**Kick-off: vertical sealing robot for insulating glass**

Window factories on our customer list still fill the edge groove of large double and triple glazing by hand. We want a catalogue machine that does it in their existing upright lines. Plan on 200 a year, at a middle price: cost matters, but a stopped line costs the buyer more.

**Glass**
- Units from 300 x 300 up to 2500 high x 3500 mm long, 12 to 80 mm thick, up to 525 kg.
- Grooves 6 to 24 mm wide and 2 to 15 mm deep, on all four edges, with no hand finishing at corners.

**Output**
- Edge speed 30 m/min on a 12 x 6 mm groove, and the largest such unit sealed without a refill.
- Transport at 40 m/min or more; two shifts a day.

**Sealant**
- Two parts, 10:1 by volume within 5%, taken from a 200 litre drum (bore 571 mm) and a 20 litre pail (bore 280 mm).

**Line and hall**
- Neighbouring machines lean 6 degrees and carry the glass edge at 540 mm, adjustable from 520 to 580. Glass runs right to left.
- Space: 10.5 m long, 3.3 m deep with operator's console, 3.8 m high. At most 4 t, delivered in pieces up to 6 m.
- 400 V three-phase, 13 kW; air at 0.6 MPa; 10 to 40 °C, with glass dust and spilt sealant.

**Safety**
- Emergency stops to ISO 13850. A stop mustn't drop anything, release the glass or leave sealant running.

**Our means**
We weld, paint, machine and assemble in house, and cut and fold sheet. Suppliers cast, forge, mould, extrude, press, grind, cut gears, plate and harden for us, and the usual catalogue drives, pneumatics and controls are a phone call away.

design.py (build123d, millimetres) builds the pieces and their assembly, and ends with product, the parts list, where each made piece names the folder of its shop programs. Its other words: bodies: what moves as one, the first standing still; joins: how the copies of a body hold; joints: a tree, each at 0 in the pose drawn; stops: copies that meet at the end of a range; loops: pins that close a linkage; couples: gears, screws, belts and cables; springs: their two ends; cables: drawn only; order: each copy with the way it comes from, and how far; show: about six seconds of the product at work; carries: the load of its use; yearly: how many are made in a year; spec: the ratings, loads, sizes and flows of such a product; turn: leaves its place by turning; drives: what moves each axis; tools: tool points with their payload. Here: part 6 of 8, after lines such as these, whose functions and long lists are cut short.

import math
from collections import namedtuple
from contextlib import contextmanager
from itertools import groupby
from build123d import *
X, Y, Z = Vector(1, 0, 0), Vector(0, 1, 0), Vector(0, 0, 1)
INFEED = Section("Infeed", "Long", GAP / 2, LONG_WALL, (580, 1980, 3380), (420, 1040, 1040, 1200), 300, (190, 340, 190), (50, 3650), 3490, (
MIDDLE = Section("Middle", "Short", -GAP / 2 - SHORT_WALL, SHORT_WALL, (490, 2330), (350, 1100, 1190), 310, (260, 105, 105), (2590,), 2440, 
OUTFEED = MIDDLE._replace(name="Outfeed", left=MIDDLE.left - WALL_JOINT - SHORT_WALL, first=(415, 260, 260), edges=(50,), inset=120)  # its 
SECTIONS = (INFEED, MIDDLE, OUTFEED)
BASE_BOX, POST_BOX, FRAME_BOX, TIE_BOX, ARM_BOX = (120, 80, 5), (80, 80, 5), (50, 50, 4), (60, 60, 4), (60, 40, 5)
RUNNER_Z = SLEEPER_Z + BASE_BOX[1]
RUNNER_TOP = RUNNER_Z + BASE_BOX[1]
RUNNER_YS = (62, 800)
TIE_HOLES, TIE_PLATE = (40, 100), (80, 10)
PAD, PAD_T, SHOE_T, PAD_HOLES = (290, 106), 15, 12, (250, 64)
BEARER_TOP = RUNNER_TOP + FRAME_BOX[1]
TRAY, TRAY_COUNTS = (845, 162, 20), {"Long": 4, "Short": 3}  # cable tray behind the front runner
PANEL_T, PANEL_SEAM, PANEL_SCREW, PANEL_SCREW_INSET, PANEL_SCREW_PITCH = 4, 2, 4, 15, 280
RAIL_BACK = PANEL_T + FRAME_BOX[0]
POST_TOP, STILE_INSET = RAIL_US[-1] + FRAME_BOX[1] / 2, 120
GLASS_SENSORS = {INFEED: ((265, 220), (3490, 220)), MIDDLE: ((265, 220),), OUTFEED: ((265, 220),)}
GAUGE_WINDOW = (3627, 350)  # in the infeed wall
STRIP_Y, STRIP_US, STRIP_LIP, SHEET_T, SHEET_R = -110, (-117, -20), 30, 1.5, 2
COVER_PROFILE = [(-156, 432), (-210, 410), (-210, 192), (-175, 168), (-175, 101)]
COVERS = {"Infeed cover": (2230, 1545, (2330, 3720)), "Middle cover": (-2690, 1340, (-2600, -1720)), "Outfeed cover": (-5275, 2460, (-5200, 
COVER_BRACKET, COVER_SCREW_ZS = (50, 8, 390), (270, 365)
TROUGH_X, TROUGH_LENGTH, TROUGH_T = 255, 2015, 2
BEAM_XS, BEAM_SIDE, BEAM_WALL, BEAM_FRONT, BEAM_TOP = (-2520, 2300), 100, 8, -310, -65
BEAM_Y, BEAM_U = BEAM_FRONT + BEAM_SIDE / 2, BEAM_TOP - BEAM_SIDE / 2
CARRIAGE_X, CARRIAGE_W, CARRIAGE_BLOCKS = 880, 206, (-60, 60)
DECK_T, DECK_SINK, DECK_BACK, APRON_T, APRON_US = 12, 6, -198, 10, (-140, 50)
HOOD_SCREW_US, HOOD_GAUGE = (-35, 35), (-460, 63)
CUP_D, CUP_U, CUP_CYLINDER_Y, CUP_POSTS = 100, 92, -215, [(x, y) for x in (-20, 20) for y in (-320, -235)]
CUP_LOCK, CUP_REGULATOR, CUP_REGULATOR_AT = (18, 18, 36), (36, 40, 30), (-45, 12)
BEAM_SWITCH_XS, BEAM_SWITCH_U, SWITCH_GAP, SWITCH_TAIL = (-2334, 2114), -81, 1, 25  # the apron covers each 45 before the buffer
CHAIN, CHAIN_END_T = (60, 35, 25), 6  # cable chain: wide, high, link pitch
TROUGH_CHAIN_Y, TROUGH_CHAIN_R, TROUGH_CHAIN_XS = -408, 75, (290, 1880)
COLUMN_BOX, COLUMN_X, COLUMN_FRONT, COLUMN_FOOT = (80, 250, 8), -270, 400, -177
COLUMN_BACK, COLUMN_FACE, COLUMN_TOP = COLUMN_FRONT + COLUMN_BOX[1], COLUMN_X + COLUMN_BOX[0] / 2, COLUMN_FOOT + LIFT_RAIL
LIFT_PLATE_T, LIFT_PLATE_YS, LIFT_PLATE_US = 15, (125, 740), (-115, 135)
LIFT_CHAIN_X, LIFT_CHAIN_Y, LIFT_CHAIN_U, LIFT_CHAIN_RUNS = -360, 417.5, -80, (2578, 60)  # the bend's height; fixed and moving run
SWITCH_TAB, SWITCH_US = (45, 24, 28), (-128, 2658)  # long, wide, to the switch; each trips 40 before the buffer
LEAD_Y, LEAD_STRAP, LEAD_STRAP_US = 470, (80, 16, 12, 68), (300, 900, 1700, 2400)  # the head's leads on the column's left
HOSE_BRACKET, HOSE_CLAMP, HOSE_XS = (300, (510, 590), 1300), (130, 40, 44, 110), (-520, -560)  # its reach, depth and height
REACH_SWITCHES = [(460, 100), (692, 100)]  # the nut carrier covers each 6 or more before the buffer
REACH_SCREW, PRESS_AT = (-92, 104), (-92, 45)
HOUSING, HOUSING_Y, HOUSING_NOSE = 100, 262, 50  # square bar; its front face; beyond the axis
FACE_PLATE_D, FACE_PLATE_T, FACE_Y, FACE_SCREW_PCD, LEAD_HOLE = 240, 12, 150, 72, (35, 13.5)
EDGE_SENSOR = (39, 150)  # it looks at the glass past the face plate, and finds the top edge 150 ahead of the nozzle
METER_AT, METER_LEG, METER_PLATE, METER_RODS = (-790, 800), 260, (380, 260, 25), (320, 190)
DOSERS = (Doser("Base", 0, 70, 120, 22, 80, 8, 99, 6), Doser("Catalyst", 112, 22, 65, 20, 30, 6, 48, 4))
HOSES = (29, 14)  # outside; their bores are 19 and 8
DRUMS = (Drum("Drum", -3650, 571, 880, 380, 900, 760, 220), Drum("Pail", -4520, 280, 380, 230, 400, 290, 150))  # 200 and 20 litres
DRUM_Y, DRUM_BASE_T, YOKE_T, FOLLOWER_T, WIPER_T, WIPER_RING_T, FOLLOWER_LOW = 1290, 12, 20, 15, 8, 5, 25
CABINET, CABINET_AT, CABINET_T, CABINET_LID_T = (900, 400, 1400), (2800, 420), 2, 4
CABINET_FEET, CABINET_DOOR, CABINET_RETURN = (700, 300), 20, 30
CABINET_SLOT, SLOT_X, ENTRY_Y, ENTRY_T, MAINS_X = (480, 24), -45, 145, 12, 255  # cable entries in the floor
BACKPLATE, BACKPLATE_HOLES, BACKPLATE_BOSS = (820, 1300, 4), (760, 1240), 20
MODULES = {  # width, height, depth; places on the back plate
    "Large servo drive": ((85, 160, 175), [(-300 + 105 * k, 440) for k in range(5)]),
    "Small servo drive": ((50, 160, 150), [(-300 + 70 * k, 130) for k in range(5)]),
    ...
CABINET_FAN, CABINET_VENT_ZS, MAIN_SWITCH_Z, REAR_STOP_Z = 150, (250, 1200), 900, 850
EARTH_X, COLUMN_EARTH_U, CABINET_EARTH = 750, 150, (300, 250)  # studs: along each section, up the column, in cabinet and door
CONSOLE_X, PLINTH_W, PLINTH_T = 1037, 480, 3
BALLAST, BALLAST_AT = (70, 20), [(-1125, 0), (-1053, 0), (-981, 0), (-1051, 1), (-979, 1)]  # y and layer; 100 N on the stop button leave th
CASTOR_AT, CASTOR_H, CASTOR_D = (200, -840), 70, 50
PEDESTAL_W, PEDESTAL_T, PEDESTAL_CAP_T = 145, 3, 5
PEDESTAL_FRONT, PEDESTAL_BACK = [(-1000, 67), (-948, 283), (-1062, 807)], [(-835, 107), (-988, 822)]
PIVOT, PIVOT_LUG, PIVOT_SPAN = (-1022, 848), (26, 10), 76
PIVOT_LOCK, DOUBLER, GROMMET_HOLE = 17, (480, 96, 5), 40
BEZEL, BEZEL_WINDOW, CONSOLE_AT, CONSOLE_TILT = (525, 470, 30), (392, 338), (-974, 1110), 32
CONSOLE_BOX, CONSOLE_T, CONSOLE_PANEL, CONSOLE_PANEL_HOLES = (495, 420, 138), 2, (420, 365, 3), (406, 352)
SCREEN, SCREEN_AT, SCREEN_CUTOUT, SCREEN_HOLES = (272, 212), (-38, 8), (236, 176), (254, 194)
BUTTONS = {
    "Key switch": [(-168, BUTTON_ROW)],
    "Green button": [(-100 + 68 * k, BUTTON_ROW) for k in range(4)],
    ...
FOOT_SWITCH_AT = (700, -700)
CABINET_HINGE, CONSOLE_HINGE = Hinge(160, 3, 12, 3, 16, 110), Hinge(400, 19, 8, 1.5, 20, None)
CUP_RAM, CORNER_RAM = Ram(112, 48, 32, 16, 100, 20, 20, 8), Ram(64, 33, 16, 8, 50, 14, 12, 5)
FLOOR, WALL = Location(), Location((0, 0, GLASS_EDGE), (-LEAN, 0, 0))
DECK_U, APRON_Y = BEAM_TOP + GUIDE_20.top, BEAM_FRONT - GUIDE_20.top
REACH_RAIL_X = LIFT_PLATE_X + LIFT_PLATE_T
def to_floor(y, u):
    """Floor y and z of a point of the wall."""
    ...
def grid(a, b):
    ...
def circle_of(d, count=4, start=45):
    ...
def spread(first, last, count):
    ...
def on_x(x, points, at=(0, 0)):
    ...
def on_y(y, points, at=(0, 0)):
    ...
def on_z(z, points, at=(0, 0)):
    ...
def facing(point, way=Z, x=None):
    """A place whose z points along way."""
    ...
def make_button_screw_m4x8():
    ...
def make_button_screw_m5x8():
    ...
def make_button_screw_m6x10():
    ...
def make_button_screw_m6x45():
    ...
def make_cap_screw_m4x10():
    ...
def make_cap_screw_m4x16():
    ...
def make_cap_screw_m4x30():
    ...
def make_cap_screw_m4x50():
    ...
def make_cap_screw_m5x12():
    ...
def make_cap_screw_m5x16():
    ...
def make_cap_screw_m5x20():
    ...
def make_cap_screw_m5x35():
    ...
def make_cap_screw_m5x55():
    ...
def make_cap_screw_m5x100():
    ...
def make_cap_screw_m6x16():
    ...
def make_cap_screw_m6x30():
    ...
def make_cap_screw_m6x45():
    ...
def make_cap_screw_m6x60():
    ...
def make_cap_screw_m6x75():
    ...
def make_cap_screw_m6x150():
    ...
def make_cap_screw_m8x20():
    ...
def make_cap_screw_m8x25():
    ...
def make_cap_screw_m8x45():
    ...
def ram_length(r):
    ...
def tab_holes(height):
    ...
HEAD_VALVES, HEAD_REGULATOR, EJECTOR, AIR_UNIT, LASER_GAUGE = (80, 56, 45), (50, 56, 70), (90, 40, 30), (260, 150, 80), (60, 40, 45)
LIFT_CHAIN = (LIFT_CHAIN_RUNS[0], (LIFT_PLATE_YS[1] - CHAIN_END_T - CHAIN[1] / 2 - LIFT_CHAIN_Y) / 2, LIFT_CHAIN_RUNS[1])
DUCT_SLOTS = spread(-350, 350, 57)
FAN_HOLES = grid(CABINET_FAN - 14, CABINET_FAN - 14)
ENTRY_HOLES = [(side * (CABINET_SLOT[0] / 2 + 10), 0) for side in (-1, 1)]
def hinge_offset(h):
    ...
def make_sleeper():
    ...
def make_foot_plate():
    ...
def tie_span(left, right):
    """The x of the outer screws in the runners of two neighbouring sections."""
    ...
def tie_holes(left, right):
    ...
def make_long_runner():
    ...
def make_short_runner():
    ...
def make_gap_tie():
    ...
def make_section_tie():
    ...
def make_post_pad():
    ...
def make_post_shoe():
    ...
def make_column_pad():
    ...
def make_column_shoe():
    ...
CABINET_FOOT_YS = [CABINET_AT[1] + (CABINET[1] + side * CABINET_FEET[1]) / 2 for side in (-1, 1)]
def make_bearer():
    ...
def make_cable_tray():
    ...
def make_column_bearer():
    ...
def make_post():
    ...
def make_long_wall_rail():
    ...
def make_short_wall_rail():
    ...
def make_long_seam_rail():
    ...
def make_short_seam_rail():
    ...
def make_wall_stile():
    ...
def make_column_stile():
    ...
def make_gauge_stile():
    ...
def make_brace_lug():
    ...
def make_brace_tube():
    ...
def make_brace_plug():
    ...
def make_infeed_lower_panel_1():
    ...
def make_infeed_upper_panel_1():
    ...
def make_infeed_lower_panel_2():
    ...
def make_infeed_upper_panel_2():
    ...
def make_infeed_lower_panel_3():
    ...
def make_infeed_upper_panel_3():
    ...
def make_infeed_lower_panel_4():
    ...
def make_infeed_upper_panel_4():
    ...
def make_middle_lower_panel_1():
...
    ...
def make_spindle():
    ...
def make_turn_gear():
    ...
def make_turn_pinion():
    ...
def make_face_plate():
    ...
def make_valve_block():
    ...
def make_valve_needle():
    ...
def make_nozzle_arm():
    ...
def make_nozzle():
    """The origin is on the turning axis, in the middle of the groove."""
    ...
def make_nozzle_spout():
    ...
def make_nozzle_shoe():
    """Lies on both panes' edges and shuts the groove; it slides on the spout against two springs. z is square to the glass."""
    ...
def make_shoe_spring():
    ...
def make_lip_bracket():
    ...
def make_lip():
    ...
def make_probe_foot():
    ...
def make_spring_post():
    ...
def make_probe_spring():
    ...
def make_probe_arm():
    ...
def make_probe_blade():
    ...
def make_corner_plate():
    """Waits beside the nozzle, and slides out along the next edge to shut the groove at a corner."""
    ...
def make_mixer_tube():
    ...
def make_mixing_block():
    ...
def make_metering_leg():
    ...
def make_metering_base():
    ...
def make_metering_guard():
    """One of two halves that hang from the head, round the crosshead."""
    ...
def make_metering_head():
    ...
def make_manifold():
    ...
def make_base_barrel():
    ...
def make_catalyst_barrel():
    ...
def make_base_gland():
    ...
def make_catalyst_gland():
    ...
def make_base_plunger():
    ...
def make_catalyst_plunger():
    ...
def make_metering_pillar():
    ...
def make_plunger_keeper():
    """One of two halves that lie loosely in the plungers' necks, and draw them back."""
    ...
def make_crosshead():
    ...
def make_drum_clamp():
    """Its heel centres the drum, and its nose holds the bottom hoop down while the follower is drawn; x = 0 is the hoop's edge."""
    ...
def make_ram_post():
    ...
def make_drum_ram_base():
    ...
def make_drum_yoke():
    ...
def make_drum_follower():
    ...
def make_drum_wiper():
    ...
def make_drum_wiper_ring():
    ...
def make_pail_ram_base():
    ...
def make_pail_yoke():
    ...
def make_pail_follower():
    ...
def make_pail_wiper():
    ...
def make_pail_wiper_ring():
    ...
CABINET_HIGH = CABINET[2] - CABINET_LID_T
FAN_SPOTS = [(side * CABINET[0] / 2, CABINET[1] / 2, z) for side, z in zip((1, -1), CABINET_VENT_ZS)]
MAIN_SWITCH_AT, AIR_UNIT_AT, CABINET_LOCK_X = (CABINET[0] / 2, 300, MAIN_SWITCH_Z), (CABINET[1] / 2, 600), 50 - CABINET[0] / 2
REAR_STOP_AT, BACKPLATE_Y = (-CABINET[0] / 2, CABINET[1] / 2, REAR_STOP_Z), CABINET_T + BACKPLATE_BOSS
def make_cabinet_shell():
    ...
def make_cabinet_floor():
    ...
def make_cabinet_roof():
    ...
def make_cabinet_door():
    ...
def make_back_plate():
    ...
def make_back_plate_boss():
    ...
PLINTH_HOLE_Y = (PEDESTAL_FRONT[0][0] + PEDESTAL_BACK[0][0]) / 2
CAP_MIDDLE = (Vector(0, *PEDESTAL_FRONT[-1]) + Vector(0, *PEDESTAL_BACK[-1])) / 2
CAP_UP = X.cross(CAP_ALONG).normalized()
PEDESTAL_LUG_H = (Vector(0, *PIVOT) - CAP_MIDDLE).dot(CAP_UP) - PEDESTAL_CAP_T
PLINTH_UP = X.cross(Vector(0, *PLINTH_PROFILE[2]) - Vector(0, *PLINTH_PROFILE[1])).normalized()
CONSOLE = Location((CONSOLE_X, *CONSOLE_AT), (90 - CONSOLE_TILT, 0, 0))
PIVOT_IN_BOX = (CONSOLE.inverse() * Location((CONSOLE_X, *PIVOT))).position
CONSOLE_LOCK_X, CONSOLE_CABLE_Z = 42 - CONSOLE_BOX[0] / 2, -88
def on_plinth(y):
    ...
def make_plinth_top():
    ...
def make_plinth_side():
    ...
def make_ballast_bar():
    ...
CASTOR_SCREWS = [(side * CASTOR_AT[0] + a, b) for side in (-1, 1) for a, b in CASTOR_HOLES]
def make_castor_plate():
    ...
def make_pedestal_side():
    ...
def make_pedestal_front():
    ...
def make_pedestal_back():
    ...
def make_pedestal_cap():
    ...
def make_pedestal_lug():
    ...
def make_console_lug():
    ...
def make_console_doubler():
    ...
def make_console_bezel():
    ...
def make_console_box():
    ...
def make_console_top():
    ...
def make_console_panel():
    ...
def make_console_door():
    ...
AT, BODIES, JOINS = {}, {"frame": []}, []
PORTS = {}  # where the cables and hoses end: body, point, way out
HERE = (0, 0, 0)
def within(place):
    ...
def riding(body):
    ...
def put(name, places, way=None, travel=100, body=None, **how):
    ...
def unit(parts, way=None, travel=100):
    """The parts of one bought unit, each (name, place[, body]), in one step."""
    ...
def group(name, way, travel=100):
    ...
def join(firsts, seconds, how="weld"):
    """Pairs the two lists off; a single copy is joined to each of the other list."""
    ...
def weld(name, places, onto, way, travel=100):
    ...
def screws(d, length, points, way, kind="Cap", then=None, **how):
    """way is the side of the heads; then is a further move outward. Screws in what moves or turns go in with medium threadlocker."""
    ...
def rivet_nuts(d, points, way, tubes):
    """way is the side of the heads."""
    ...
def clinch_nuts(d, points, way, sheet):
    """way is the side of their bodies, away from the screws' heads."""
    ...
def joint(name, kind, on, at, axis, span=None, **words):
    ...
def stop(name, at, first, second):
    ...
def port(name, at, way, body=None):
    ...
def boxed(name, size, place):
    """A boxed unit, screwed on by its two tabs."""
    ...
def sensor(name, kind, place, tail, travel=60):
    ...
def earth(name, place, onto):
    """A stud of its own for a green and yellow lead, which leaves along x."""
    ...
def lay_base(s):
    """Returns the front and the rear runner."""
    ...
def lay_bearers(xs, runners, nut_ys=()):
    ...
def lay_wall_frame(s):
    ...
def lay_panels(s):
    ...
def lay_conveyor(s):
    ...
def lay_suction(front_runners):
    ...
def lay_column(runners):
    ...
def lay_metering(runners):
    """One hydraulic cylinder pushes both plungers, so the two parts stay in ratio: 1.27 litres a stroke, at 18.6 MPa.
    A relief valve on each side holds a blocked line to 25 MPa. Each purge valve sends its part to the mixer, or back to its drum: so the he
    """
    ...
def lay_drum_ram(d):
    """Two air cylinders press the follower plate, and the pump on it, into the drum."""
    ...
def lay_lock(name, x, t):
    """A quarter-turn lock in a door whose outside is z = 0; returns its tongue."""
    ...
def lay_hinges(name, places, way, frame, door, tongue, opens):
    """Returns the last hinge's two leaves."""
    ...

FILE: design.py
def lay_cabinet(runners):
    lay_bearers([CABINET_AT[0] + side * CABINET_FEET[0] / 2 for side in (-1, 1)], runners, CABINET_FOOT_YS)
    (width, depth, height), (earth_x, earth_at) = CABINET, CABINET_EARTH
    with within((*CABINET_AT, BEARER_TOP)):
        with group("cabinet", Z, 100):
            shell = put("Cabinet shell", HERE)
            for spot, way in zip(FAN_SPOTS, (-X, X)):
                clinch_nuts(4, on_x(spot[0] + way.X * CABINET_T, FAN_HOLES, spot[1:]), way, shell)
            clinch_nuts(4, on_x(CABINET_T - width / 2, tab_holes(AIR_UNIT[1]), AIR_UNIT_AT), X, shell)
            floor = weld("Cabinet floor", (0, depth / 2, 0), shell, -Z)
            weld("Cabinet roof", (0, depth / 2, CABINET_HIGH), shell, Z)
            spots = grid(*BACKPLATE_HOLES)
            join(shell, put("Back plate boss", [facing(p, Y) for p in on_y(CABINET_T, spots, (0, height / 2))], Y, depth + 20))
            put("Mains gland", facing((MAINS_X, ENTRY_Y, 0), -Z), -Z, 30)
            put("Gland nut", (MAINS_X, ENTRY_Y, CABINET_LID_T), Z, 30)
        screws(8, 20, on_z(CABINET_LID_T, grid(*CABINET_FEET), (0, depth / 2)), Z)
        earth("cabinet", facing((earth_x, earth_at, CABINET_LID_T), Z, -X), floor)
        with within((0, BACKPLATE_Y, height / 2)):
            with group("back plate", Y, depth + 20):
                put("Back plate", HERE)
                for name, (size, places) in MODULES.items():
                    for x, z in places:
                        boxed(name, size, facing((x, BACKPLATE[2], z), Y))
            screws(8, 20, on_y(BACKPLATE[2], spots), Y)
        put("Cable entry", (SLOT_X, ENTRY_Y, CABINET_LID_T), Z, 30)
        screws(4, 16, on_z(CABINET_LID_T + ENTRY_T, ENTRY_HOLES, (SLOT_X, ENTRY_Y)), Z)
        for name, spot, way in zip(("Filter fan", "Outlet filter"), FAN_SPOTS, (X, -X)):
            with within(facing(spot, way)):
                put(name, HERE, Z, 60)
                screws(4, 16, on_z(8, FAN_HOLES), Z)
        for name, block, spot, way in (("Main switch", "Main switch block", MAIN_SWITCH_AT, X), ("Emergency stop", "Contact block", REAR_STOP_AT, -X)):
            put(name, facing(spot, way), way, 40)
            put(block, facing(Vector(spot) - way * CABINET_T, -way), [-way * 60, Y * 300])
        boxed("Air service unit", AIR_UNIT, facing((-width / 2, *AIR_UNIT_AT), -X))
        with within(facing((0, depth + CABINET_DOOR, height / 2), Y)), riding("cabinet door"), group("cabinet door", [X * 30, Z * 100]):
            door = put("Cabinet door", HERE)
            tongue = lay_lock("cabinet", CABINET_LOCK_X, CABINET_T)
            earth("door", facing((earth_x, height / 2 - earth_at, -CABINET_T), -Z, Y), door)
        pins = [facing((width / 2 + hinge_offset(CABINET_HINGE), depth, z), -Z, Y) for z in spread(160, height - 160, 4)]
        stop("cabinet door", CABINET_HINGE.stop, *lay_hinges("Cabinet", pins, X, shell, door, tongue, CABINET_HINGE.stop))


def lay_console_stand():
    with within((CONSOLE_X, 0, 0)), group("console stand", Z, 100):
        top = put("Plinth top", HERE)
        sides = [weld("Plinth side", (x, 0, 0), top, way, 30)[0] for x, way in ((-PLINTH_W / 2, -X), (PLINTH_W / 2 - PLINTH_T, X))]
        for y, layer in BALLAST_AT:
            weld("Ballast bar", facing(Vector(0, *on_plinth(y)) - PLINTH_UP * (PLINTH_T + layer * BALLAST[1]), -PLINTH_UP), sides, -PLINTH_UP)
        weld("Castor plate", (0, CASTOR_AT[1], CASTOR_H), sides, -Z)
        put("Plinth grommet", facing((0, *on_plinth(PLINTH_HOLE_Y)), PLINTH_UP), PLINTH_UP, 20)
        for side, name in ((-1, "left castor"), (1, "right castor")):
            spot = Vector(side * CASTOR_AT[0], CASTOR_AT[1], 0)
            unit([("Castor fork", spot), ("Castor wheel", spot, name)], -Z)
            joint(name, "hinge", "frame", spot + Z * (CASTOR_D / 2), X)
        screws(6, 10, on_z(CASTOR_H - 2, CASTOR_SCREWS, (0, CASTOR_AT[1])), -Z, "Button")
        sides = weld("Pedestal side", [(-PEDESTAL_W / 2, 0, 0), (PEDESTAL_W / 2 - PEDESTAL_T, 0, 0)], top, Z)
        weld("Pedestal front", HERE, sides, -Y, 200)
        weld("Pedestal back", HERE, sides, (Y + Z).normalized(), 200)
        cap = weld("Pedestal cap", facing(CAP_MIDDLE, CAP_UP), sides, CAP_UP)
        foot = Vector(0, *PIVOT) - CAP_UP * PEDESTAL_LUG_H
        weld("Pedestal lug", [facing(foot + X * x, CAP_UP) for x in (-PIVOT_SPAN / 2, PIVOT_SPAN / 2 - PIVOT_LUG[1])], cap, CAP_UP)
        put("Pedestal grommet", facing(CAP_MIDDLE + CAP_UP * PEDESTAL_CAP_T, CAP_UP), CAP_UP, 20)


def lay_console():
    (width, height, depth), face, offset = CONSOLE_BOX, CONSOLE_PANEL[2], hinge_offset(CONSOLE_HINGE)
    with within(CONSOLE):
        with group("console", Y, 150):
            box = put("Console box", HERE)
            weld("Console doubler", facing((0, CONSOLE_T - height / 2, CONSOLE_CABLE_Z), Y), box, Y)
            weld("Console top", (0, height / 2, 0), box, Y)
            bezel = weld("Console bezel", HERE, box, Z)
            clinch_nuts(4, on_z(-CONSOLE_T, grid(*CONSOLE_PANEL_HOLES)), -Z, bezel)
            weld("Console lug", [facing((x, -height / 2, PIVOT_IN_BOX.Z), -Y) for x in (-PIVOT_SPAN / 2 - PIVOT_LUG[1], PIVOT_SPAN / 2)], box, -Y)
            put("Console grommet", facing((0, -height / 2, CONSOLE_CABLE_Z), -Y), -Y, 20)
            with group("console panel", Z, 80):
                put("Console panel", HERE)
                put("Touch screen", (*SCREEN_AT, face), Z, 60)
                screws(4, 8, on_z(0, grid(*SCREEN_HOLES), SCREEN_AT), -Z, "Button")
                for name, spots in BUTTONS.items():
                    put(name, on_z(face, spots), Z, 55)
                    put("Lock nut" if name == "Alarm lamp" else "Contact block", [facing(p, -Z) for p in on_z(0, spots)], -Z, 50)
            screws(4, 8, on_z(face, grid(*CONSOLE_PANEL_HOLES)), Z, "Button")
            port("screen", (SCREEN_AT[0], SCREEN_AT[1] - 60, face - 40), -Z)
            port("stop button", (*BUTTONS["Emergency stop"][0], -45), -Z)
            with within(facing((0, 0, -depth - CONSOLE_T), -Z)):
                with riding("console door"), group("console door", [X * 10, Z * 60]):
                    door = put("Console door", (0, 0, -CONSOLE_T))
                    tongue = lay_lock("console", CONSOLE_LOCK_X, CONSOLE_T)

                # the door folds right round, until it lies against the bezel's rim
                rim = Vector((BEZEL[0] - width) / 2 - offset, depth + CONSOLE_T + offset - BEZEL[2])
                opens = round(270 - math.degrees(math.atan2(rim.X, rim.Y) - math.asin(offset / rim.length)), 1)
                lay_hinges("Console", [facing((width / 2 + offset, 0, offset), Y, -X)], X + Z, box, door, tongue, opens)
                stop("console door", opens, *door, *bezel)
        for way in (X, -X):
            pivot = Vector(way.X * (PIVOT_SPAN / 2 + PIVOT_LUG[1]), PIVOT_IN_BOX.Y, PIVOT_IN_BOX.Z)
            screws(10, 25, [pivot], way)
            screws(6, 16, [pivot + Y * PIVOT_LOCK], way)  # locks the tilt
    put("Foot switch", (*FOOT_SWITCH_AT, 0), Z, 200)


# ================================================================ the whole line, in the order of its assembly
RUNNERS = {s: lay_base(s) for s in SECTIONS}
for name, left, right in (("Gap tie", MIDDLE, INFEED), ("Section tie", OUTFEED, MIDDLE)):
    start = (tie_span(left, right)[0], RUNNER_YS[1])
    rivet_nuts(8, on_z(RUNNER_TOP, tie_holes(left, right), start), Z, [RUNNERS[s][1] for s in (left, left, right, right)])
    put(name, (*start, RUNNER_TOP), Z)
    screws(8, 25, on_z(RUNNER_TOP + TIE_PLATE[1], tie_holes(left, right), start), Z)
for section in SECTIONS:
    lay_wall_frame(section)
    with within(WALL):
        lay_panels(section)
        lay_conveyor(section)
with within(WALL):
    for k, spot in enumerate((s.left + x, PANEL_T, u) for s in SECTIONS for x, u in GLASS_SENSORS[s]):
        sensor(f"glass sensor {k}", "Glass sensor", facing(spot, Y), 40, 20)
    boxed("Thickness gauge", LASER_GAUGE, facing((INFEED.left + INFEED.length - STILE_INSET + FRAME_BOX[0] / 2, RAIL_BACK + FRAME_BOX[1] / 2, GAUGE_WINDOW[1]), X, -Y))
lay_column(RUNNERS[MIDDLE])
for name, (x0, _, brackets) in COVERS.items():
    put(name, (x0, 0, 0), -Y, 200)
    screws(5, 8, [(x, COVER_PROFILE[1][0] - SHEET_T / 2, z) for x in brackets for z in COVER_SCREW_ZS], -Y, "Button")
lay_suction([RUNNERS[MIDDLE][0], RUNNERS[INFEED][0]])
lay_metering(RUNNERS[MIDDLE])
for drum in DRUMS:
    lay_drum_ram(drum)
lay_cabinet(RUNNERS[INFEED])
lay_console_stand()
lay_console()

# ================================================================ cables and hoses
CABLES, LANES = [], []
LANE_Y, LANE_PITCH, LANE_COUNT, ON_FLOOR = 136, 12, 12, 11  # side by side in the tray
RISER_Y, OVER_RIM = 300, RUNNER_Z + TRAY[2] + 14
TERMINALS = Vector(*CABINET_AT, BEARER_TOP) + Vector(0, BACKPLATE_Y + 23, CABINET[2] / 2 - 505)
POWER, SIGNAL, EARTH, AIR, HOSE = "black rubber", "dark grey rubber", "#8fb62a plastic", "#2f7fd0 plastic", "black rubber"


def on_floor(x, y, z, body="frame", radius=None):
    return body, Vector(x, y, z), radius


def on_wall(x, y, u, body="frame", radius=None):
    return on_floor(x, *to_floor(y, u), body, radius)


def plug(name, reach=60):
    """The last two points of a way that ends in a port."""
    body, at, way = PORTS[name]
    return [(body, at + way * reach, None), (body, at, None)]


def cable(d, finish, route):
    """Straight runs between the points of route, with round corners."""
    through = []
    ways = [b[1] - a[1] for a, b in zip(route, route[1:])]
    ends = [(route[0], Vector(), ways[0])]
    for corner, before, after in zip(route[1:], ways, ways[1:]):
        reach = min((corner[2] or 6 * d) * math.tan(math.radians(before.get_angle(after)) / 2), 0.49 * before.length, 0.49 * after.length)
        ends += [(corner, -before.normalized() * reach, before), (corner, after.normalized() * reach, after)][: 2 if reach > 1 else 1]
    for (body, at, _), shift, way in [*ends, (route[-1], Vector(), ways[-1])]:
        through.append([body, [round(c, 1) for c in at + shift], [round(c, 4) for c in way.normalized()]])
    CABLES.append({"d": d, "finish": finish, "through": through})


def trunk(d, finish, route, under=False):
    """From the cabinet's terminals, or its air unit, along the tray's next free lane to route; under leads over its rim and beneath the runners."""
    layer, lane = divmod(len(LANES), LANE_COUNT)
    x, y, z = TERMINALS.X + SLOT_X - CABINET_SLOT[0] / 2 + 15 + 9.5 * (len(LANES) - LANES.count(AIR)), LANE_Y + LANE_PITCH * lane, RUNNER_Z + LANE_PITCH * (layer + 0.7)
    over, first = max(z, OVER_RIM), route[0][1]
    LANES.append(finish)
    if finish is AIR:
        source = PORTS["Air service unit"][1] + Y * (20 * lane - 110)
        x, start = source.X, [on_floor(*source), on_floor(source.X, source.Y, over)]
    else:
        start = [on_floor(x, TERMINALS.Y, TERMINALS.Z), on_floor(x, TERMINALS.Y, TERMINALS.Z - 60), *leaving(x, over)]
    side = 1 if first.X > x else -1
    laid = [on_floor(at, y, z) for at in (x + 120 * side, first.X - 120 * side) if z < over and abs(first.X - x) > 400]
    start += [on_floor(x, y, over), *laid]
    if under:
        behind = RISER_Y + 25
        down = [on_floor(first.X, *spot) for spot in ((y, over), (behind, over), (behind, ON_FLOOR), (first.Y, ON_FLOOR))]
    else:
        down = [on_floor(first.X, y, over), on_floor(first.X, first.Y, over)][: 2 if abs(first.Y - y) > 90 else 1]
    cable(d, finish, start + [p for p in down if (p[1] - first).length > 60] + route)


def leaving(x, z):
    """Down through an entry in the cabinet's floor."""
    y = CABINET_AT[1] + ENTRY_Y
    return [on_floor(x, y, BEARER_TOP + 75), on_floor(x, y, z)]


def up_the_column(k):
    """The k-th lead: under the straps on the column's left, down through the lift's chain and out behind the lift plate."""
    x, side, y = LIFT_CHAIN_X + 8.5 * k - 21, COLUMN_X - COLUMN_BOX[0] / 2 - 4.5, LEAD_Y + 8.5 * k - 21
    radius, near, top = LIFT_CHAIN[1], LIFT_CHAIN_Y, LIFT_CHAIN_U + LIFT_CHAIN[0] + 70
    far, low = near + 2 * radius, LIFT_CHAIN_U - radius
    fixed = [on_wall(side - 25, COLUMN_FRONT + 10, -310), on_wall(side, y, -310), on_wall(side, y, top - 60), on_wall(x, y + 20, top), on_wall(x, near, top)]
    return fixed + [on_wall(x, near, low, "lift", radius), on_wall(x, far, low, "lift", radius), on_wall(x, far, 90, "lift", 90), on_wall(x, far + 110, 90, "lift")]


def through_the_trough(across_chain):
    y, z, x = TROUGH_CHAIN_Y + across_chain, TROUGH_FLOOR + CHAIN[1] / 2, TROUGH_CHAIN_XS[1] + TROUGH_CHAIN_R
    high, out = z + 2 * TROUGH_CHAIN_R, CARRIAGE_X - 60
    bend = [on_floor(x, y, z, "carriage", TROUGH_CHAIN_R), on_floor(x, y, high, "carriage", TROUGH_CHAIN_R)]
    return [on_floor(TROUGH_X - 60, y, z), *bend, on_floor(out, y, high, "carriage"), on_floor(out, y, high + 80, "carriage")]


def lay_drive_cables():
    for name in [f"{s.name.lower()}{kind}" for s in SECTIONS for kind in ("", " width")]:
        trunk(8 if "width" in name else 11, POWER, plug(f"{name} power", 80))
        trunk(7, SIGNAL, plug(f"{name} encoder", 70))
    for k, (lead, d, finish) in enumerate((("power", 11, POWER), ("encoder", 7, SIGNAL))):
        x = PORTS[f"carriage {lead}"][1].X
        trunk(d, finish, [on_floor(2760 + 15 * k, -200, ON_FLOOR), on_floor(x + 70, -370, 110), *plug(f"carriage {lead}", 110)], True)
        x, y = COLUMN_X - 25 + 20 * k, COLUMN_BACK + 10
        tail = plug(f"lift {lead}", 90)
        trunk(d, finish, [on_floor(x - 95, 712, 190), on_floor(x, 712, 210), on_wall(x, y, 200), on_wall(x, y, 2300), on_floor(*(tail[0][1] - Z * 130)), *tail])
        trunk(7, finish, [*up_the_column(k), *plug(f"reach {lead}", 120)])
        trunk(7, finish, [*up_the_column(2 + k), on_wall(-200, 830, 230 + 12 * k, "lift"), *plug(f"turn {lead}", 110)])
    trunk(11, POWER, plug("pump motor", 160), True)


def lay_control_cables():
    mains = TERMINALS + X * MAINS_X
    gland = [on_floor(mains.X, CABINET_AT[1] + ENTRY_Y, z, radius=70) for z in (ON_FLOOR, BEARER_TOP + 47)]
    cable(22, POWER, [on_floor(mains.X, 1700, ON_FLOOR), *gland, on_floor(*(mains - Z * 72)), on_floor(*mains)])
    for name in ("screen", "stop button"):
        inside = [on_floor(*(CONSOLE * Pos(0, y, CONSOLE_CABLE_Z)).position) for y in (-CONSOLE_BOX[1] / 2 - 15, 50 - CONSOLE_BOX[1] / 2)]
        pedestal = [on_floor(CONSOLE_X, PLINTH_HOLE_Y, z) for z in (ON_FLOOR, PEDESTAL_FRONT[1][1])] + [on_floor(CONSOLE_X, *list(CAP_MIDDLE)[1:])]
        shift = X * (7 if name == "screen" else -7)
        trunk(10, SIGNAL, [(body, at + shift, None) for body, at, _ in pedestal + inside] + plug(name, 65), True)
    x, y = FOOT_SWITCH_AT
    trunk(7, SIGNAL, [on_floor(x - 150, y + 330, ON_FLOOR), on_floor(x, y + 200, 30), on_floor(x, y + 110, 30)], True)
    for k in range(sum(len(spots) for spots in GLASS_SENSORS.values())):
        trunk(5, SIGNAL, plug(f"glass sensor {k}", 180))
    for k in range(len(SWITCH_US)):
        tail = plug(f"lift switch {k}", 70 + 8 * k)
        trunk(5, SIGNAL, [on_wall(COLUMN_X - 58, RISER_Y + 40, -200), *tail])
    trunk(5, SIGNAL, [on_wall(PORTS["Thickness gauge"][1].X, 200, 230), *plug("Thickness gauge")])
    under_beam = (BEAM_Y + 15, BEAM_TOP - BEAM_SIDE - 6)
    for out, x in ((-1, -1330), (1, 2020)):
        end = BEAM_XS[out > 0] + 16 * out  # in at the beam's open end, behind the belt
        way_in = [on_wall(end, BEAM_Y + 15, u) for u in (under_beam[1], BEAM_SWITCH_U)]
        trunk(5, SIGNAL, [on_floor(x, LANE_Y, 320), on_wall(x, *under_beam), *way_in, *plug(f"carriage switch {out}", 40)])
    trunk(7, SIGNAL, plug("oil valves", 200), True)
    trunk(7, SIGNAL, [(body, at - X * 25, None) for body, at, _ in plug("Air service unit", 100)])
    x, y = METER_AT
    for name, aside in (("transducer", -240), ("Base pressure", -220), ("Catalyst pressure", 235)):
        tail = plug(name)
        trunk(5, SIGNAL, [on_floor(x + aside, y - 110, tail[0][1].Z), *tail])
    trunk(5, SIGNAL, plug("ram stop", 45), True)
    trunk(7, SIGNAL, [*through_the_trough(-8), *plug("Vacuum ejector", 50)])
    trunk(7, SIGNAL, [*up_the_column(4), on_wall(-200, 830, 254, "lift"), *plug("Head valve terminal", 230)])

    # on the head: switches, regulator and rotary joint hang on the valve terminal
    terminal = plug("Head valve terminal", 50)[::-1]
    cable(4, SIGNAL, [*terminal, *plug("turn switch", 25)])
    cable(4, SIGNAL, [*terminal, on_wall(85, HOUSING_MIDDLE + 25, EDGE_SENSOR[1], "press"), *plug("edge sensor", 35)])
    for k, (y, u) in enumerate(REACH_SWITCHES):
        over = [on_wall(x, y, LIFT_PLATE_US[1] + 70, "lift") for x in (-60, REACH_RAIL_X - SWITCH_TAIL - 14)]
        cable(4, SIGNAL, [*terminal, on_wall(85, 440, LIFT_PLATE_US[1] + 70, "press"), *over, *plug(f"reach switch {k}", 14)])
    cable(6, SIGNAL, [*terminal, on_wall(115, 290, 60, "press"), *plug("rotary joint", 60)])
    cable(4, SIGNAL, [*terminal, on_wall(115, HOUSING_MIDDLE, 70, "press"), on_wall(115, HOUSING_MIDDLE + 65, -85, "press"), *plug("Proportional regulator", 35)])
    cable(4, SIGNAL, [*terminal, on_wall(115, HOUSING_MIDDLE, 70, "press"), on_wall(115, HOUSING_MIDDLE + 65, -85, "press"), on_wall(PRESS_AT[0] + 17, 450, -85, "press"), *plug("press switch", 100)])


def lay_face_leads():
    """Seven leads come from the rotary joint through one hole in the face plate."""
    beside = [Vector(LEAD_HOLE[0] + x, 0, u) for x, u in [*circle_of(8.6, 6, 0), (0, 0)]]
    leads = [[on_wall(spot.X, y, spot.Z, "turn") for y in (ROTARY_JOINT_Y, FACE_Y - 30)] for spot in beside]
    cable(4, SIGNAL, [*leads[0], on_wall(85, 110, 30, "turn"), on_wall(85, 95, 90, "turn"), on_wall(-55, 92, 90, "turn"), *plug("probe", 25)])
    cable(4, AIR, [*leads[6], on_wall(92, 104, 30, "turn"), on_wall(92, 86, 80, "turn"), *plug("probe air", 21)])
    for k, name in enumerate(("valve shut", "valve open", "corner out", "corner switch", "corner in")):
        y, u = 70 - 4.5 * k, 24
        over_the_block = [leads[k + 1][0], on_wall(beside[k + 1].X, 105, beside[k + 1].Z, "turn"), on_wall(beside[k + 1].X + 8, y, u, "turn")]
        _, end, _ = plug(name)[1]
        x, _, end_u = (WALL.inverse() * Pos(end)).position
        down = [on_wall(-65, y, u, "turn"), on_wall(-65, y - 8, end_u, "turn")][: 1 if x < -65 else 2] if "corner" in name else [on_wall(x, y - 10, u + 6, "turn")]
        cable(4, SIGNAL if "switch" in name else AIR, [*over_the_block, *down, *plug(name, 26 + 2 * k)])


def lay_earth_leads():
    for s in SECTIONS:
        trunk(6, EARTH, [on_floor(s.left + EARTH_X, 200, 300), *plug(f"{s.name} earth", 150)])
    trunk(6, EARTH, [on_wall(COLUMN_X - 20, RISER_Y + 20, -200), on_wall(COLUMN_X - 20, RISER_Y + 20, -30), *plug("column earth", 60)])
    for name, x in (("cabinet", 215), ("door", 305)):
        start = [on_floor(*(TERMINALS + Vector(x, 0, z))) for z in (0, -60)]
        slack = [on_floor(TERMINALS.X + x + 15, CABINET_AT[1] + y, BEARER_TOP + z) for y, z in ((220, 140), (310, 40))] if name == "door" else []
        cable(6, EARTH, [*start, *slack, *plug(f"{name} earth", 55)])


LARGE_DRIVES, SMALL_DRIVES = [[(f"{size} servo drive", k) for k in range(5)] for size in ("Large", "Small")]
FEED, BRANCH_400, BRANCH_230, BRANCH_24 = ("Feed breaker", 0), ("Drive breaker", 0), ("Branch breaker", 0), ("Branch breaker", 1)
STRIP, SUPPLY, RELAY, CONTROLLER, INPUTS, INVERTER = [
    (name, 0) for name in ("Terminal strip", "Power supply", "Safety relay", "Motion controller", "Input output module", "Inverter")]
CONTACTORS = [("Contactor", k) for k in range(2)]
CIRCUITS = [
    (6, POWER, [STRIP, "main switch", FEED, *CONTACTORS[::-1], BRANCH_400, INVERTER, *LARGE_DRIVES[::-1]]),
    (5, POWER, [CONTACTORS[0], BRANCH_230, *SMALL_DRIVES[::-1]]),
    (4, POWER, [FEED, BRANCH_24, SUPPLY]),
    *[(5, POWER, [inverter, STRIP]) for inverter in (*LARGE_DRIVES, *SMALL_DRIVES, INVERTER)],  # motors, encoders and brake
    (3, SIGNAL, ["fan", SUPPLY, RELAY, *CONTACTORS]),
    (3, SIGNAL, [SUPPLY, INPUTS, CONTROLLER, *SMALL_DRIVES[::-1], *LARGE_DRIVES, INVERTER]),  # 24 V, bus and safe torque off
    (4, SIGNAL, [INPUTS, STRIP, RELAY, CONTROLLER]),
    (4, SIGNAL, ["rear stop", RELAY]),
]
ON_THE_SIDES = {  # the terminal, and the duct that it is wired to
    "main switch": (Vector(MAIN_SWITCH_AT) - (50, 0, 36), 1),
    "rear stop": (Vector(REAR_STOP_AT) + (35, 0, -20), 1),
    "fan": (Vector(FAN_SPOTS[0]) + (-35, 0, CABINET_FAN / 2 - 16), 2),
}


def lay_cabinet_wires():
    """Each wire enters a duct by a slot or by its end, and changes ducts round their left ends."""
    (length, duct, _), ducts = MODULES["Wiring duct"]
    levels, used = [z for _, z in ducts], []

    def on_plate(x, z, y, d):
        return on_floor(CABINET_AT[0] + x, CABINET_AT[1] + y, BEARER_TOP + CABINET[2] / 2 + z, radius=3 * d + 0.5)

    def ways_in(node, lane):
        """For each terminal: the duct's level, x in the duct, and the points from the terminal to there."""
        if isinstance(node, str):
            (x, y, z), at = ON_THE_SIDES[node][0], levels[ON_THE_SIDES[node][1]]
            return [(at, x, [(x, z - CABINET[2] / 2, y), (x, at, y), (x, at, lane)])]
        (w, h, _), spots = MODULES[node[0]]
        x, z = spots[node[1]]
        return [(at, slot, [(slot, z + math.copysign(h / 2, at - z), lane), (slot, at, lane)])
                for at in levels if abs(at - z) < 170 for slot in DUCT_SLOTS if abs(slot - x) < w / 2 - 5]

    def effort(pair):
        (level_a, a, (start, *_)), (level_b, b, (end, *_)) = pair
        run = abs(a - b) if level_a == level_b else a + b + 2 * length
        return (run < duct) * 1e4 + run + 60 * (used.count(start[:2]) + used.count(end[:2]))

    for d, finish, nodes in CIRCUITS:
        for pair in zip(nodes, nodes[1:]):
            lane = BACKPLATE_Y + BACKPLATE[2] + 11 + 6 * (len(CABLES) % 5)
            (level_a, _, there), (level_b, _, back) = min(((a, b) for a in ways_in(pair[0], lane) for b in ways_in(pair[1], lane)), key=effort)
            used += [there[0][:2], back[0][:2]]
            round_the_end = [(-length / 2 - 25 - 6 * (len(CABLES) % 4), at, lane) for at in (level_a, level_b) if level_a != level_b]
            cable(d, finish, [on_plate(*spot, d) for spot in there + round_the_end + back[::-1]])


def lay_console_wires():
    """A loom from block to block, out and back."""
    spots = [Vector(spot) for row in BUTTONS.values() for spot in row]
    for a, b in zip(spots, spots[1:]):
        along = (b - a).normalized()
        for beside in (Z.cross(along) * 4, Z.cross(along) * -4):
            ends = (a + along * 7 + beside, b - along * 7 + beside)
            cable(3, SIGNAL, [on_floor(*(CONSOLE * Pos(ends[k] - Z * z)).position) for k, z in ((0, 45), (0, 68), (1, 68), (1, 45))])

def lay_hoses():
    source = PORTS["Air service unit"][1] + Z * 75 + Y * (AIR_UNIT[0] / 2)
    cable(16, AIR, [on_floor(source.X, 1700, ON_FLOOR), on_floor(source.X, 950, ON_FLOOR), on_floor(source.X, 950, source.Z), on_floor(*source)])  # shop air
    trunk(8, AIR, [*through_the_trough(8), *[(body, at + X * 20, None) for body, at, _ in plug("Vacuum ejector", 60)]])
    trunk(8, AIR, [*up_the_column(5), on_wall(-200, 830, 266, "lift"), *[(body, at + Y * 20, None) for body, at, _ in plug("Head valve terminal", 240)]])
    x, y = CARRIAGE_X + EJECTOR_AT[0] + 30, APRON_Y - APRON_T - EJECTOR[2] / 2
    cable(6, AIR, [on_wall(x, y, EJECTOR_AT[1] + EJECTOR[1] / 2, "carriage"), on_wall(x, y, CUP_U - 20, "carriage"), on_wall(x, CUP_CYLINDER_Y, CUP_U, "carriage"), *plug("cup", 55)])
    front, back = y - EJECTOR[2] / 2 + 6, CUP_CYLINDER_Y - ram_length(CUP_RAM)
    regulator = CUP_REGULATOR_AT[0] + CUP_REGULATOR[0] / 2 - 8
    cable(4, AIR, [on_wall(CARRIAGE_X + x, y, EJECTOR_AT[1], "carriage") for x in (EJECTOR_AT[0] - EJECTOR[0] / 2, regulator + 8)])
    lock_u = CUP_U - CUP_RAM.high / 2 - CUP_LOCK[1] / 2
    way = ((y, EJECTOR_AT[1] + EJECTOR[1] / 2), (y, lock_u), (CUP_CYLINDER_Y - CUP_LOCK[2], lock_u))
    cable(4, AIR, [on_wall(CARRIAGE_X + 2, *spot, "carriage") for spot in way])
    for x, finish in zip((regulator, 10, 18), (AIR, AIR, SIGNAL)):  # the cup's cylinder and its switch
        way = ((front, EJECTOR_AT[1]), (back - 37, EJECTOR_AT[1]), (back - 37, CUP_U), (back, CUP_U))
        cable(4, finish, [on_wall(CARRIAGE_X + x, *spot, "carriage") for spot in way])
    x, (gauge_y, gauge_u) = CARRIAGE_X + EJECTOR_AT[0] + 15, HOOD_GAUGE
    way = ((CARRIAGE_X + CARRIAGE_W / 2 - 20.5, gauge_y, gauge_u), (x, gauge_y, gauge_u), (x, y, gauge_u), (x, y, EJECTOR_AT[1] + EJECTOR[1] / 2))
    cable(4, AIR, [on_wall(*spot, "carriage") for spot in way])

    # from the head's valve terminal: five ways to the rotary joint, the regulator's feed, and both sides of the press cylinder
    outside, back = HOUSING_NOSE + HEAD_VALVES[2], HOUSING_MIDDLE + HEAD_REGULATOR[1] / 2
    for u in (-22, -16, 10, 16, 22):
        way = ((outside, HOUSING_MIDDLE - 25), (outside + 26, HOUSING_MIDDLE - 25), (outside + 26, ROTARY_JOINT_Y + 38), (math.sqrt(55**2 - u**2), ROTARY_JOINT_Y + 38))
        cable(4, AIR, [on_wall(*spot, u, "press") for spot in way])
    feeds = [[on_wall(outside - 20, HOUSING_MIDDLE + y, u, "press") for u in (-HEAD_VALVES[1] / 2, -105)] for y in (22, 32)]
    cable(6, AIR, [*feeds[0], *[on_wall(*spot, -105, "press") for spot in ((outside - 20, back + 45), (REGULATOR_X + 12, back + 45), (REGULATOR_X + 12, back))]])
    cable(6, AIR, [*feeds[1], on_wall(PRESS_AT[0] + 30, 450, -95, "press"), *plug("press back", 90)])
    cable(6, AIR, [on_wall(PRESS_AT[0] + 5, back, -85, "press"), on_wall(PRESS_AT[0] + 5, 450, -85, "press"), *plug("press on", 110)])
    for name, line in (("oil down", "oil supply"), ("oil up", "oil return")):
        cable(18, HOSE, [*plug(line, 330)[::-1], *plug(name, 300)])
    for k, (d, drum, hose) in enumerate(zip(DOSERS, DRUMS, HOSES)):
        lay_sealant_hoses(k, d, drum, hose)
        lay_ram_hoses(k, drum)


def lay_sealant_hoses(k, d, drum, hose):
    """From the drum to the doser, from the doser over the bracket and in a free loop to the mixer, and back from the relief and purge valves to the drum."""
    x, y, z = METER_AT[0] + d.x, 915 + 25 * k, BEARER_TOP + 32
    pump = plug(f"{drum.name} pump", DRUM_Y - 43 - y)[::-1]
    cable(hose, HOSE, [*pump, on_floor(drum.x, y, z), on_floor(METER_AT[0] - 400, y, z), on_floor(x, y + 250, z), *plug(f"{d.name} inlet", 190)])
    trunk(6, AIR, [on_floor(x - 20, 1000, 750), *plug(f"{d.name} inlet pilot", 70)], True)
    u, side = HOSE_BRACKET[2] + PAD_T + HOSE_CLAMP[2] / 2, HOSE_XS[k]
    loop = [on_wall(side, 240, u, radius=220), on_wall(side, 1380, u, radius=300)]
    behind = [on_wall(-150, 1380, 260, "lift")] if k else []
    cable(hose, HOSE, [*plug(f"{d.name} outlet", 400 - 80 * k)[::-1], *loop, *behind, *plug(f"{d.name} mixer", 480 - 300 * k)])
    trunk(6, AIR, [on_floor(x, 560, 700), *plug(f"{d.name} outlet pilot", 70)])
    relief, before = plug(f"{d.name} relief", 60)[::-1], METER_AT[1] - 190
    cable(12, HOSE, [*relief, *[on_floor(at, before, 700) for at in (relief[1][1].X, x)], *plug(f"{d.name} bypass", 75)])
    start = plug(f"{d.name} bypass", 100)[::-1] + [on_floor(at, before, 730 + 15 * k) for at in (x - 40, METER_AT[0] - 330)]
    y, end = 965 + 15 * k, plug(f"{drum.name} return", 200)
    out = end[0][1] - Y * 300
    cable(12, HOSE, [*start, on_floor(METER_AT[0] - 340, y, z + 30), on_floor(out.X, y, z + 30), on_floor(*out, end[0][0]), *end])


def lay_ram_hoses(k, drum):
    """Air to the hand valve, from there to both cylinders and under the follower, and to the pump."""
    trunk(10, AIR, plug(f"{drum.name} lever feed", 70 + 15 * k), True)
    for n, name in enumerate(("up", "down")):
        lever, (_, (x, y, z), _) = plug(f"{drum.name} lever {name}", 100 + 24 * k + 12 * n)[::-1], plug(f"{drum.name} {name}")[1]
        before, between = DRUM_Y - max(drum.bore / 2, 110) - 60, lever[1][1].X
        cable(10, AIR, [*lever, on_floor(between, DRUM_Y + 230, z), on_floor(between, before - 30, z), *plug(f"{drum.name} {name}", y - before + 30)])
        cable(8, AIR, [on_floor(*spot, z) for spot in ((x - 20, y), (x - 20, before), (drum.x - drum.span, before), (drum.x - drum.span, y))])
    lever, end = plug(f"{drum.name} lever blow", 160)[::-1], plug(f"{drum.name} blow", 200)
    out = end[0][1] + Y * 430
    cable(6, AIR, [*lever, on_floor(lever[1][1].X, out.Y, out.Z), on_floor(*out, end[0][0]), *end])
    trunk(10, AIR, [on_floor(drum.x + 60, 900, 400), *plug(f"{drum.name} pump air", 340)], True)


lay_drive_cables()
lay_control_cables()
lay_face_leads()
lay_earth_leads()
lay_cabinet_wires()
lay_console_wires()
lay_hoses()


def copies(name, piece):
    return [place * piece for place in AT[name]]


if __name__ == "__main__":
    assembly = Compound(children=[
        *copies("Sleeper", make_sleeper()),  # Sleeper
        *copies("Foot plate", make_foot_plate()),  # Foot plate
        *copies("Long runner", make_long_runner()),  # Long runner
        *copies("Short runner", make_short_runner()),  # Short runner
        *copies("Gap tie", make_gap_tie()),  # Gap tie
        *copies("Section tie", make_section_tie()),  # Section tie
        *copies("Post pad", make_post_pad()),  # Post pad
        *copies("Post shoe", make_post_shoe()),  # Post shoe
        *copies("Column pad", make_column_pad()),  # Column pad
        *copies("Column shoe", make_column_shoe()),  # Column shoe
        *copies("Bearer", make_bearer()),  # Bearer
        *copies("Cable tray", make_cable_tray()),  # Cable tray
        *copies("Column bearer", make_column_bearer()),  # Column bearer
        *copies("Post", make_post()),  # Post
        *copies("Long wall rail", make_long_wall_rail()),  # Long wall rail
        *copies("Short wall rail", make_short_wall_rail()),  # Short wall rail
        *copies("Long seam rail", make_long_seam_rail()),  # Long seam rail
        *copies("Short seam rail", make_short_seam_rail()),  # Short seam rail
        *copies("Wall stile", make_wall_stile()),  # Wall stile
        *copies("Column stile", make_column_stile()),  # Column stile
        *copies("Gauge stile", make_gauge_stile()),  # Gauge stile
        *copies("Brace lug", make_brace_lug()),  # Brace lug
        *copies("Brace tube", make_brace_tube()),  # Brace tube
        *copies("Brace plug", make_brace_plug()),  # Brace plug
        *copies("Infeed lower panel 1", make_infeed_lower_panel_1()),  # Infeed lower panel 1
        *copies("Infeed upper panel 1", make_infeed_upper_panel_1()),  # Infeed upper panel 1
        *copies("Infeed lower panel 2", make_infeed_lower_panel_2()),  # Infeed lower panel 2
        *copies("Infeed upper panel 2", make_infeed_upper_panel_2()),  # Infeed upper panel 2
        *copies("Infeed lower panel 3", make_infeed_lower_panel_3()),  # Infeed lower panel 3
        *copies("Infeed upper panel 3", make_infeed_upper_panel_3()),  # Infeed upper panel 3
        *copies("Infeed lower panel 4", make_infeed_lower_panel_4()),  # Infeed lower panel 4
        *copies("Infeed upper panel 4", make_infeed_upper_panel_4()),  # Infeed upper panel 4
        *copies("Middle lower panel 1", make_middle_lower_panel_1()),  # Middle lower panel 1
        *copies("Middle upper panel 1", make_middle_upper_panel_1()),  # Middle upper panel 1
        *copies("Middle lower panel 2", make_middle_lower_panel_2()),  # Middle lower panel 2
        *copies("Middle upper panel 2", make_middle_upper_panel_2()),  # Middle upper panel 2
        *copies("Middle lower panel 3", make_middle_lower_panel_3()),  # Middle lower panel 3
        *copies("Middle upper panel 3", make_middle_upper_panel_3()),  # Middle upper panel 3
        *copies("Outfeed lower panel 1", make_outfeed_lower_panel_1()),  # Outfeed lower panel 1
        *copies("Outfeed upper panel 1", make_outfeed_upper_panel_1()),  # Outfeed upper panel 1
        *copies("Outfeed lower panel 2", make_outfeed_lower_panel_2()),  # Outfeed lower panel 2
        *copies("Outfeed upper panel 2", make_outfeed_upper_panel_2()),  # Outfeed upper panel 2
        *copies("Outfeed lower panel 3", make_outfeed_lower_panel_3()),  # Outfeed lower panel 3
        *copies("Outfeed upper panel 3", make_outfeed_upper_panel_3()),  # Outfeed upper panel 3
        *copies("Roller holder", make_roller_holder()),  # Roller holder
        *copies("Long track", make_long_track()),  # Long track
        *copies("Short track", make_short_track()),  # Short track
        *copies("Long wear strip", make_long_wear_strip()),  # Long wear strip
        *copies("Short wear strip", make_short_wear_strip()),  # Short wear strip
        *copies("Long track cover", make_long_track_cover()),  # Long track cover
        *copies("Short track cover", make_short_track_cover()),  # Short track cover
        *copies("V block", make_v_block()),  # V block
        *copies("Reducer plate", make_reducer_plate()),  # Reducer plate
        *copies("Bearing plate", make_bearing_plate()),  # Bearing plate
        *copies("Idler plate", make_idler_plate()),  # Idler plate
        *copies("Tension lug", make_tension_lug()),  # Tension lug
        *copies("Reducer ring", make_reducer_ring()),  # Reducer ring
        *copies("Track stay", make_track_stay()),  # Track stay
        *copies("Stay pad", make_stay_pad()),  # Stay pad
        *copies("Track riser", make_track_riser()),  # Track riser
        *copies("Track saddle", make_track_saddle()),  # Track saddle
        *copies("Track arm", make_track_arm()),  # Track arm
        *copies("Screw plate", make_screw_plate()),  # Screw plate
        *copies("Gap wheel bracket", make_gap_wheel_bracket()),  # Gap wheel bracket
        *copies("Gap wheel", make_gap_wheel()),  # Gap wheel
        *copies("Conveyor shaft", make_conveyor_shaft()),  # Conveyor shaft
        *copies("Pulley shaft", make_pulley_shaft()),  # Pulley shaft
        *copies("Idler spacer", make_idler_spacer()),  # Idler spacer
        *copies("Infeed cover", make_infeed_cover()),  # Infeed cover
        *copies("Middle cover", make_middle_cover()),  # Middle cover
        *copies("Outfeed cover", make_outfeed_cover()),  # Outfeed cover
        *copies("Cover bracket", make_cover_bracket()),  # Cover bracket
        *copies("Chain trough", make_chain_trough()),  # Chain trough
        *copies("Trough cover", make_trough_cover()),  # Trough cover
        *copies("Suction beam", make_suction_beam()),  # Suction beam
        *copies("Beam bracket", make_beam_bracket()),  # Beam bracket
        *copies("Beam pad", make_beam_pad()),  # Beam pad
        *copies("Beam drive plate", make_beam_drive_plate()),  # Beam drive plate
        *copies("Beam idler plate", make_beam_idler_plate()),  # Beam idler plate
        *copies("Beam guard plate", make_beam_guard_plate()),  # Beam guard plate
        *copies("Switch tab", make_switch_tab()),  # Switch tab
        *copies("Carriage deck", make_carriage_deck()),  # Carriage deck
        *copies("Carriage apron", make_carriage_apron()),  # Carriage apron
        *copies("Belt block", make_belt_block()),  # Belt block
        *copies("Cup post", make_cup_post()),  # Cup post
        *copies("Cup stem", make_cup_stem()),  # Cup stem
        *copies("Chain bracket", make_chain_bracket()),  # Chain bracket
        *copies("Hood", make_hood()),  # Hood
        *copies("Left hood side", make_left_hood_side()),  # Left hood side
        *copies("Right hood side", make_right_hood_side()),  # Right hood side
        *copies("Column", make_column()),  # Column
        *copies("Rail seat", make_rail_seat()),  # Rail seat
        *copies("Hose bracket", make_hose_bracket()),  # Hose bracket
        *copies("Column leg", make_column_leg()),  # Column leg
        *copies("Column idler leg", make_column_idler_leg()),  # Column idler leg
        *copies("Column cheek", make_column_cheek()),  # Column cheek
        *copies("Column drive cheek", make_column_drive_cheek()),  # Column drive cheek
        *copies("Column cap", make_column_cap()),  # Column cap
        *copies("Column tie", make_column_tie()),  # Column tie
        *copies("Tie flange", make_tie_flange()),  # Tie flange
        *copies("Chain anchor", make_chain_anchor()),  # Chain anchor
        *copies("Lift plate", make_lift_plate()),  # Lift plate
        *copies("Reach bulkhead", make_reach_bulkhead()),  # Reach bulkhead
        *copies("Slide plate", make_slide_plate()),  # Slide plate
        *copies("Nut carrier", make_nut_carrier()),  # Nut carrier
        *copies("Nut plate", make_nut_plate()),  # Nut plate
        *copies("Swivel plate", make_swivel_plate()),  # Swivel plate
        *copies("Spindle housing", make_spindle_housing()),  # Spindle housing
        *copies("Turn motor plate", make_turn_motor_plate()),  # Turn motor plate
        *copies("Pinion guard", make_pinion_guard()),  # Pinion guard
        *copies("Spindle", make_spindle()),  # Spindle
        *copies("Turn gear", make_turn_gear()),  # Turn gear
        *copies("Turn pinion", make_turn_pinion()),  # Turn pinion
        *copies("Face plate", make_face_plate()),  # Face plate
        *copies("Valve block", make_valve_block()),  # Valve block
        *copies("Valve needle", make_valve_needle()),  # Valve needle
        *copies("Nozzle arm", make_nozzle_arm()),  # Nozzle arm
        *copies("Nozzle", make_nozzle()),  # Nozzle
        *copies("Nozzle spout", make_nozzle_spout()),  # Nozzle spout
        *copies("Nozzle shoe", make_nozzle_shoe()),  # Nozzle shoe
        *copies("Shoe spring", make_shoe_spring()),  # Shoe spring
        *copies("Lip bracket", make_lip_bracket()),  # Lip bracket
        *copies("Lip", make_lip()),  # Lip
        *copies("Probe foot", make_probe_foot()),  # Probe foot
        *copies("Spring post", make_spring_post()),  # Spring post
        *copies("Probe spring", make_probe_spring()),  # Probe spring
        *copies("Probe arm", make_probe_arm()),  # Probe arm
        *copies("Probe blade", make_probe_blade()),  # Probe blade
        *copies("Corner plate", make_corner_plate()),  # Corner plate
        *copies("Mixer tube", make_mixer_tube()),  # Mixer tube
        *copies("Mixing block", make_mixing_block()),  # Mixing block
        *copies("Metering leg", make_metering_leg()),  # Metering leg
        *copies("Metering base", make_metering_base()),  # Metering base
        *copies("Metering guard", make_metering_guard()),  # Metering guard
        *copies("Metering head", make_metering_head()),  # Metering head
        *copies("Manifold", make_manifold()),  # Manifold
        *copies("Base barrel", make_base_barrel()),  # Base barrel
        *copies("Catalyst barrel", make_catalyst_barrel()),  # Catalyst barrel
        *copies("Base gland", make_base_gland()),  # Base gland
        *copies("Catalyst gland", make_catalyst_gland()),  # Catalyst gland
        *copies("Base plunger", make_base_plunger()),  # Base plunger
        *copies("Catalyst plunger", make_catalyst_plunger()),  # Catalyst plunger
        *copies("Metering pillar", make_metering_pillar()),  # Metering pillar
        *copies("Crosshead", make_crosshead()),  # Crosshead
        *copies("Plunger keeper", make_plunger_keeper()),  # Plunger keeper
        *copies("Drum ram base", make_drum_ram_base()),  # Drum ram base
        *copies("Drum clamp", make_drum_clamp()),  # Drum clamp
        *copies("Ram post", make_ram_post()),  # Ram post
        *copies("Drum yoke", make_drum_yoke()),  # Drum yoke
        *copies("Drum follower", make_drum_follower()),  # Drum follower
        *copies("Drum wiper", make_drum_wiper()),  # Drum wiper
        *copies("Drum wiper ring", make_drum_wiper_ring()),  # Drum wiper ring
        *copies("Pail ram base", make_pail_ram_base()),  # Pail ram base
        *copies("Pail yoke", make_pail_yoke()),  # Pail yoke
        *copies("Pail follower", make_pail_follower()),  # Pail follower
        *copies("Pail wiper", make_pail_wiper()),  # Pail wiper
        *copies("Pail wiper ring", make_pail_wiper_ring()),  # Pail wiper ring
        *copies("Cabinet shell", make_cabinet_shell()),  # Cabinet shell
        *copies("Cabinet floor", make_cabinet_floor()),  # Cabinet floor
        *copies("Cabinet roof", make_cabinet_roof()),  # Cabinet roof
        *copies("Cabinet door", make_cabinet_door()),  # Cabinet door
        *copies("Back plate", make_back_plate()),  # Back plate
        *copies("Back plate boss", make_back_plate_boss()),  # Back plate boss
        *copies("Plinth top", make_plinth_top()),  # Plinth top
        *copies("Plinth side", make_plinth_side()),  # Plinth side
        *copies("Ballast bar", make_ballast_bar()),  # Ballast bar
        *copies("Castor plate", make_castor_plate()),  # Castor plate
        *copies("Pedestal side", make_pedestal_side()),  # Pedestal side
        *copies("Pedestal front", make_pedestal_front()),  # Pedestal front
        *copies("Pedestal back", make_pedestal_back()),  # Pedestal back
        *copies("Pedestal cap", make_pedestal_cap()),  # Pedestal cap
        *copies("Pedestal lug", make_pedestal_lug()),  # Pedestal lug
        *copies("Console lug", make_console_lug()),  # Console lug
        *copies("Console doubler", make_console_doubler()),  # Console doubler
        *copies("Console bezel", make_console_bezel()),  # Console bezel
        *copies("Console box", make_console_box()),  # Console box
        *copies("Console top", make_console_top()),  # Console top
        *copies("Console panel", make_console_panel()),  # Console panel
        *copies("Console door", make_console_door()),  # Console door
        *copies("Button screw M4x8", make_button_screw_m4x8()),  # Button screw M4x8
        *copies("Button screw M5x8", make_button_screw_m5x8()),  # Button screw M5x8
        *copies("Button screw M6x10", make_button_screw_m6x10()),  # Button screw M6x10
        *copies("Button screw M6x45", make_button_screw_m6x45()),  # Button screw M6x45
        *copies("Cap screw M4x10", make_cap_screw_m4x10()),  # Cap screw M4x10
        *copies("Cap screw M4x16", make_cap_screw_m4x16()),  # Cap screw M4x16
        *copies("Cap screw M4x30", make_cap_screw_m4x30()),  # Cap screw M4x30
        *copies("Cap screw M4x50", make_cap_screw_m4x50()),  # Cap screw M4x50
        *copies("Cap screw M5x12", make_cap_screw_m5x12()),  # Cap screw M5x12
        *copies("Cap screw M5x16", make_cap_screw_m5x16()),  # Cap screw M5x16
        *copies("Cap screw M5x20", make_cap_screw_m5x20()),  # Cap screw M5x20
        *copies("Cap screw M5x35", make_cap_screw_m5x35()),  # Cap screw M5x35
        *copies("Cap screw M5x55", make_cap_screw_m5x55()),  # Cap screw M5x55
        *copies("Cap screw M5x100", make_cap_screw_m5x100()),  # Cap screw M5x100
        *copies("Cap screw M6x16", make_cap_screw_m6x16()),  # Cap screw M6x16
        *copies("Cap screw M6x30", make_cap_screw_m6x30()),  # Cap screw M6x30
        *copies("Cap screw M6x45", make_cap_screw_m6x45()),  # Cap screw M6x45
        *copies("Cap screw M6x60", make_cap_screw_m6x60()),  # Cap screw M6x60
        *copies("Cap screw M6x75", make_cap_screw_m6x75()),  # Cap screw M6x75
        *copies("Cap screw M6x150", make_cap_screw_m6x150()),  # Cap screw M6x150
        *copies("Cap screw M8x20", make_cap_screw_m8x20()),  # Cap screw M8x20
        *copies("Cap screw M8x25", make_cap_screw_m8x25()),  # Cap screw M8x25
        *copies("Cap screw M8x45", make_cap_screw_m8x45()),  # Cap screw M8x45
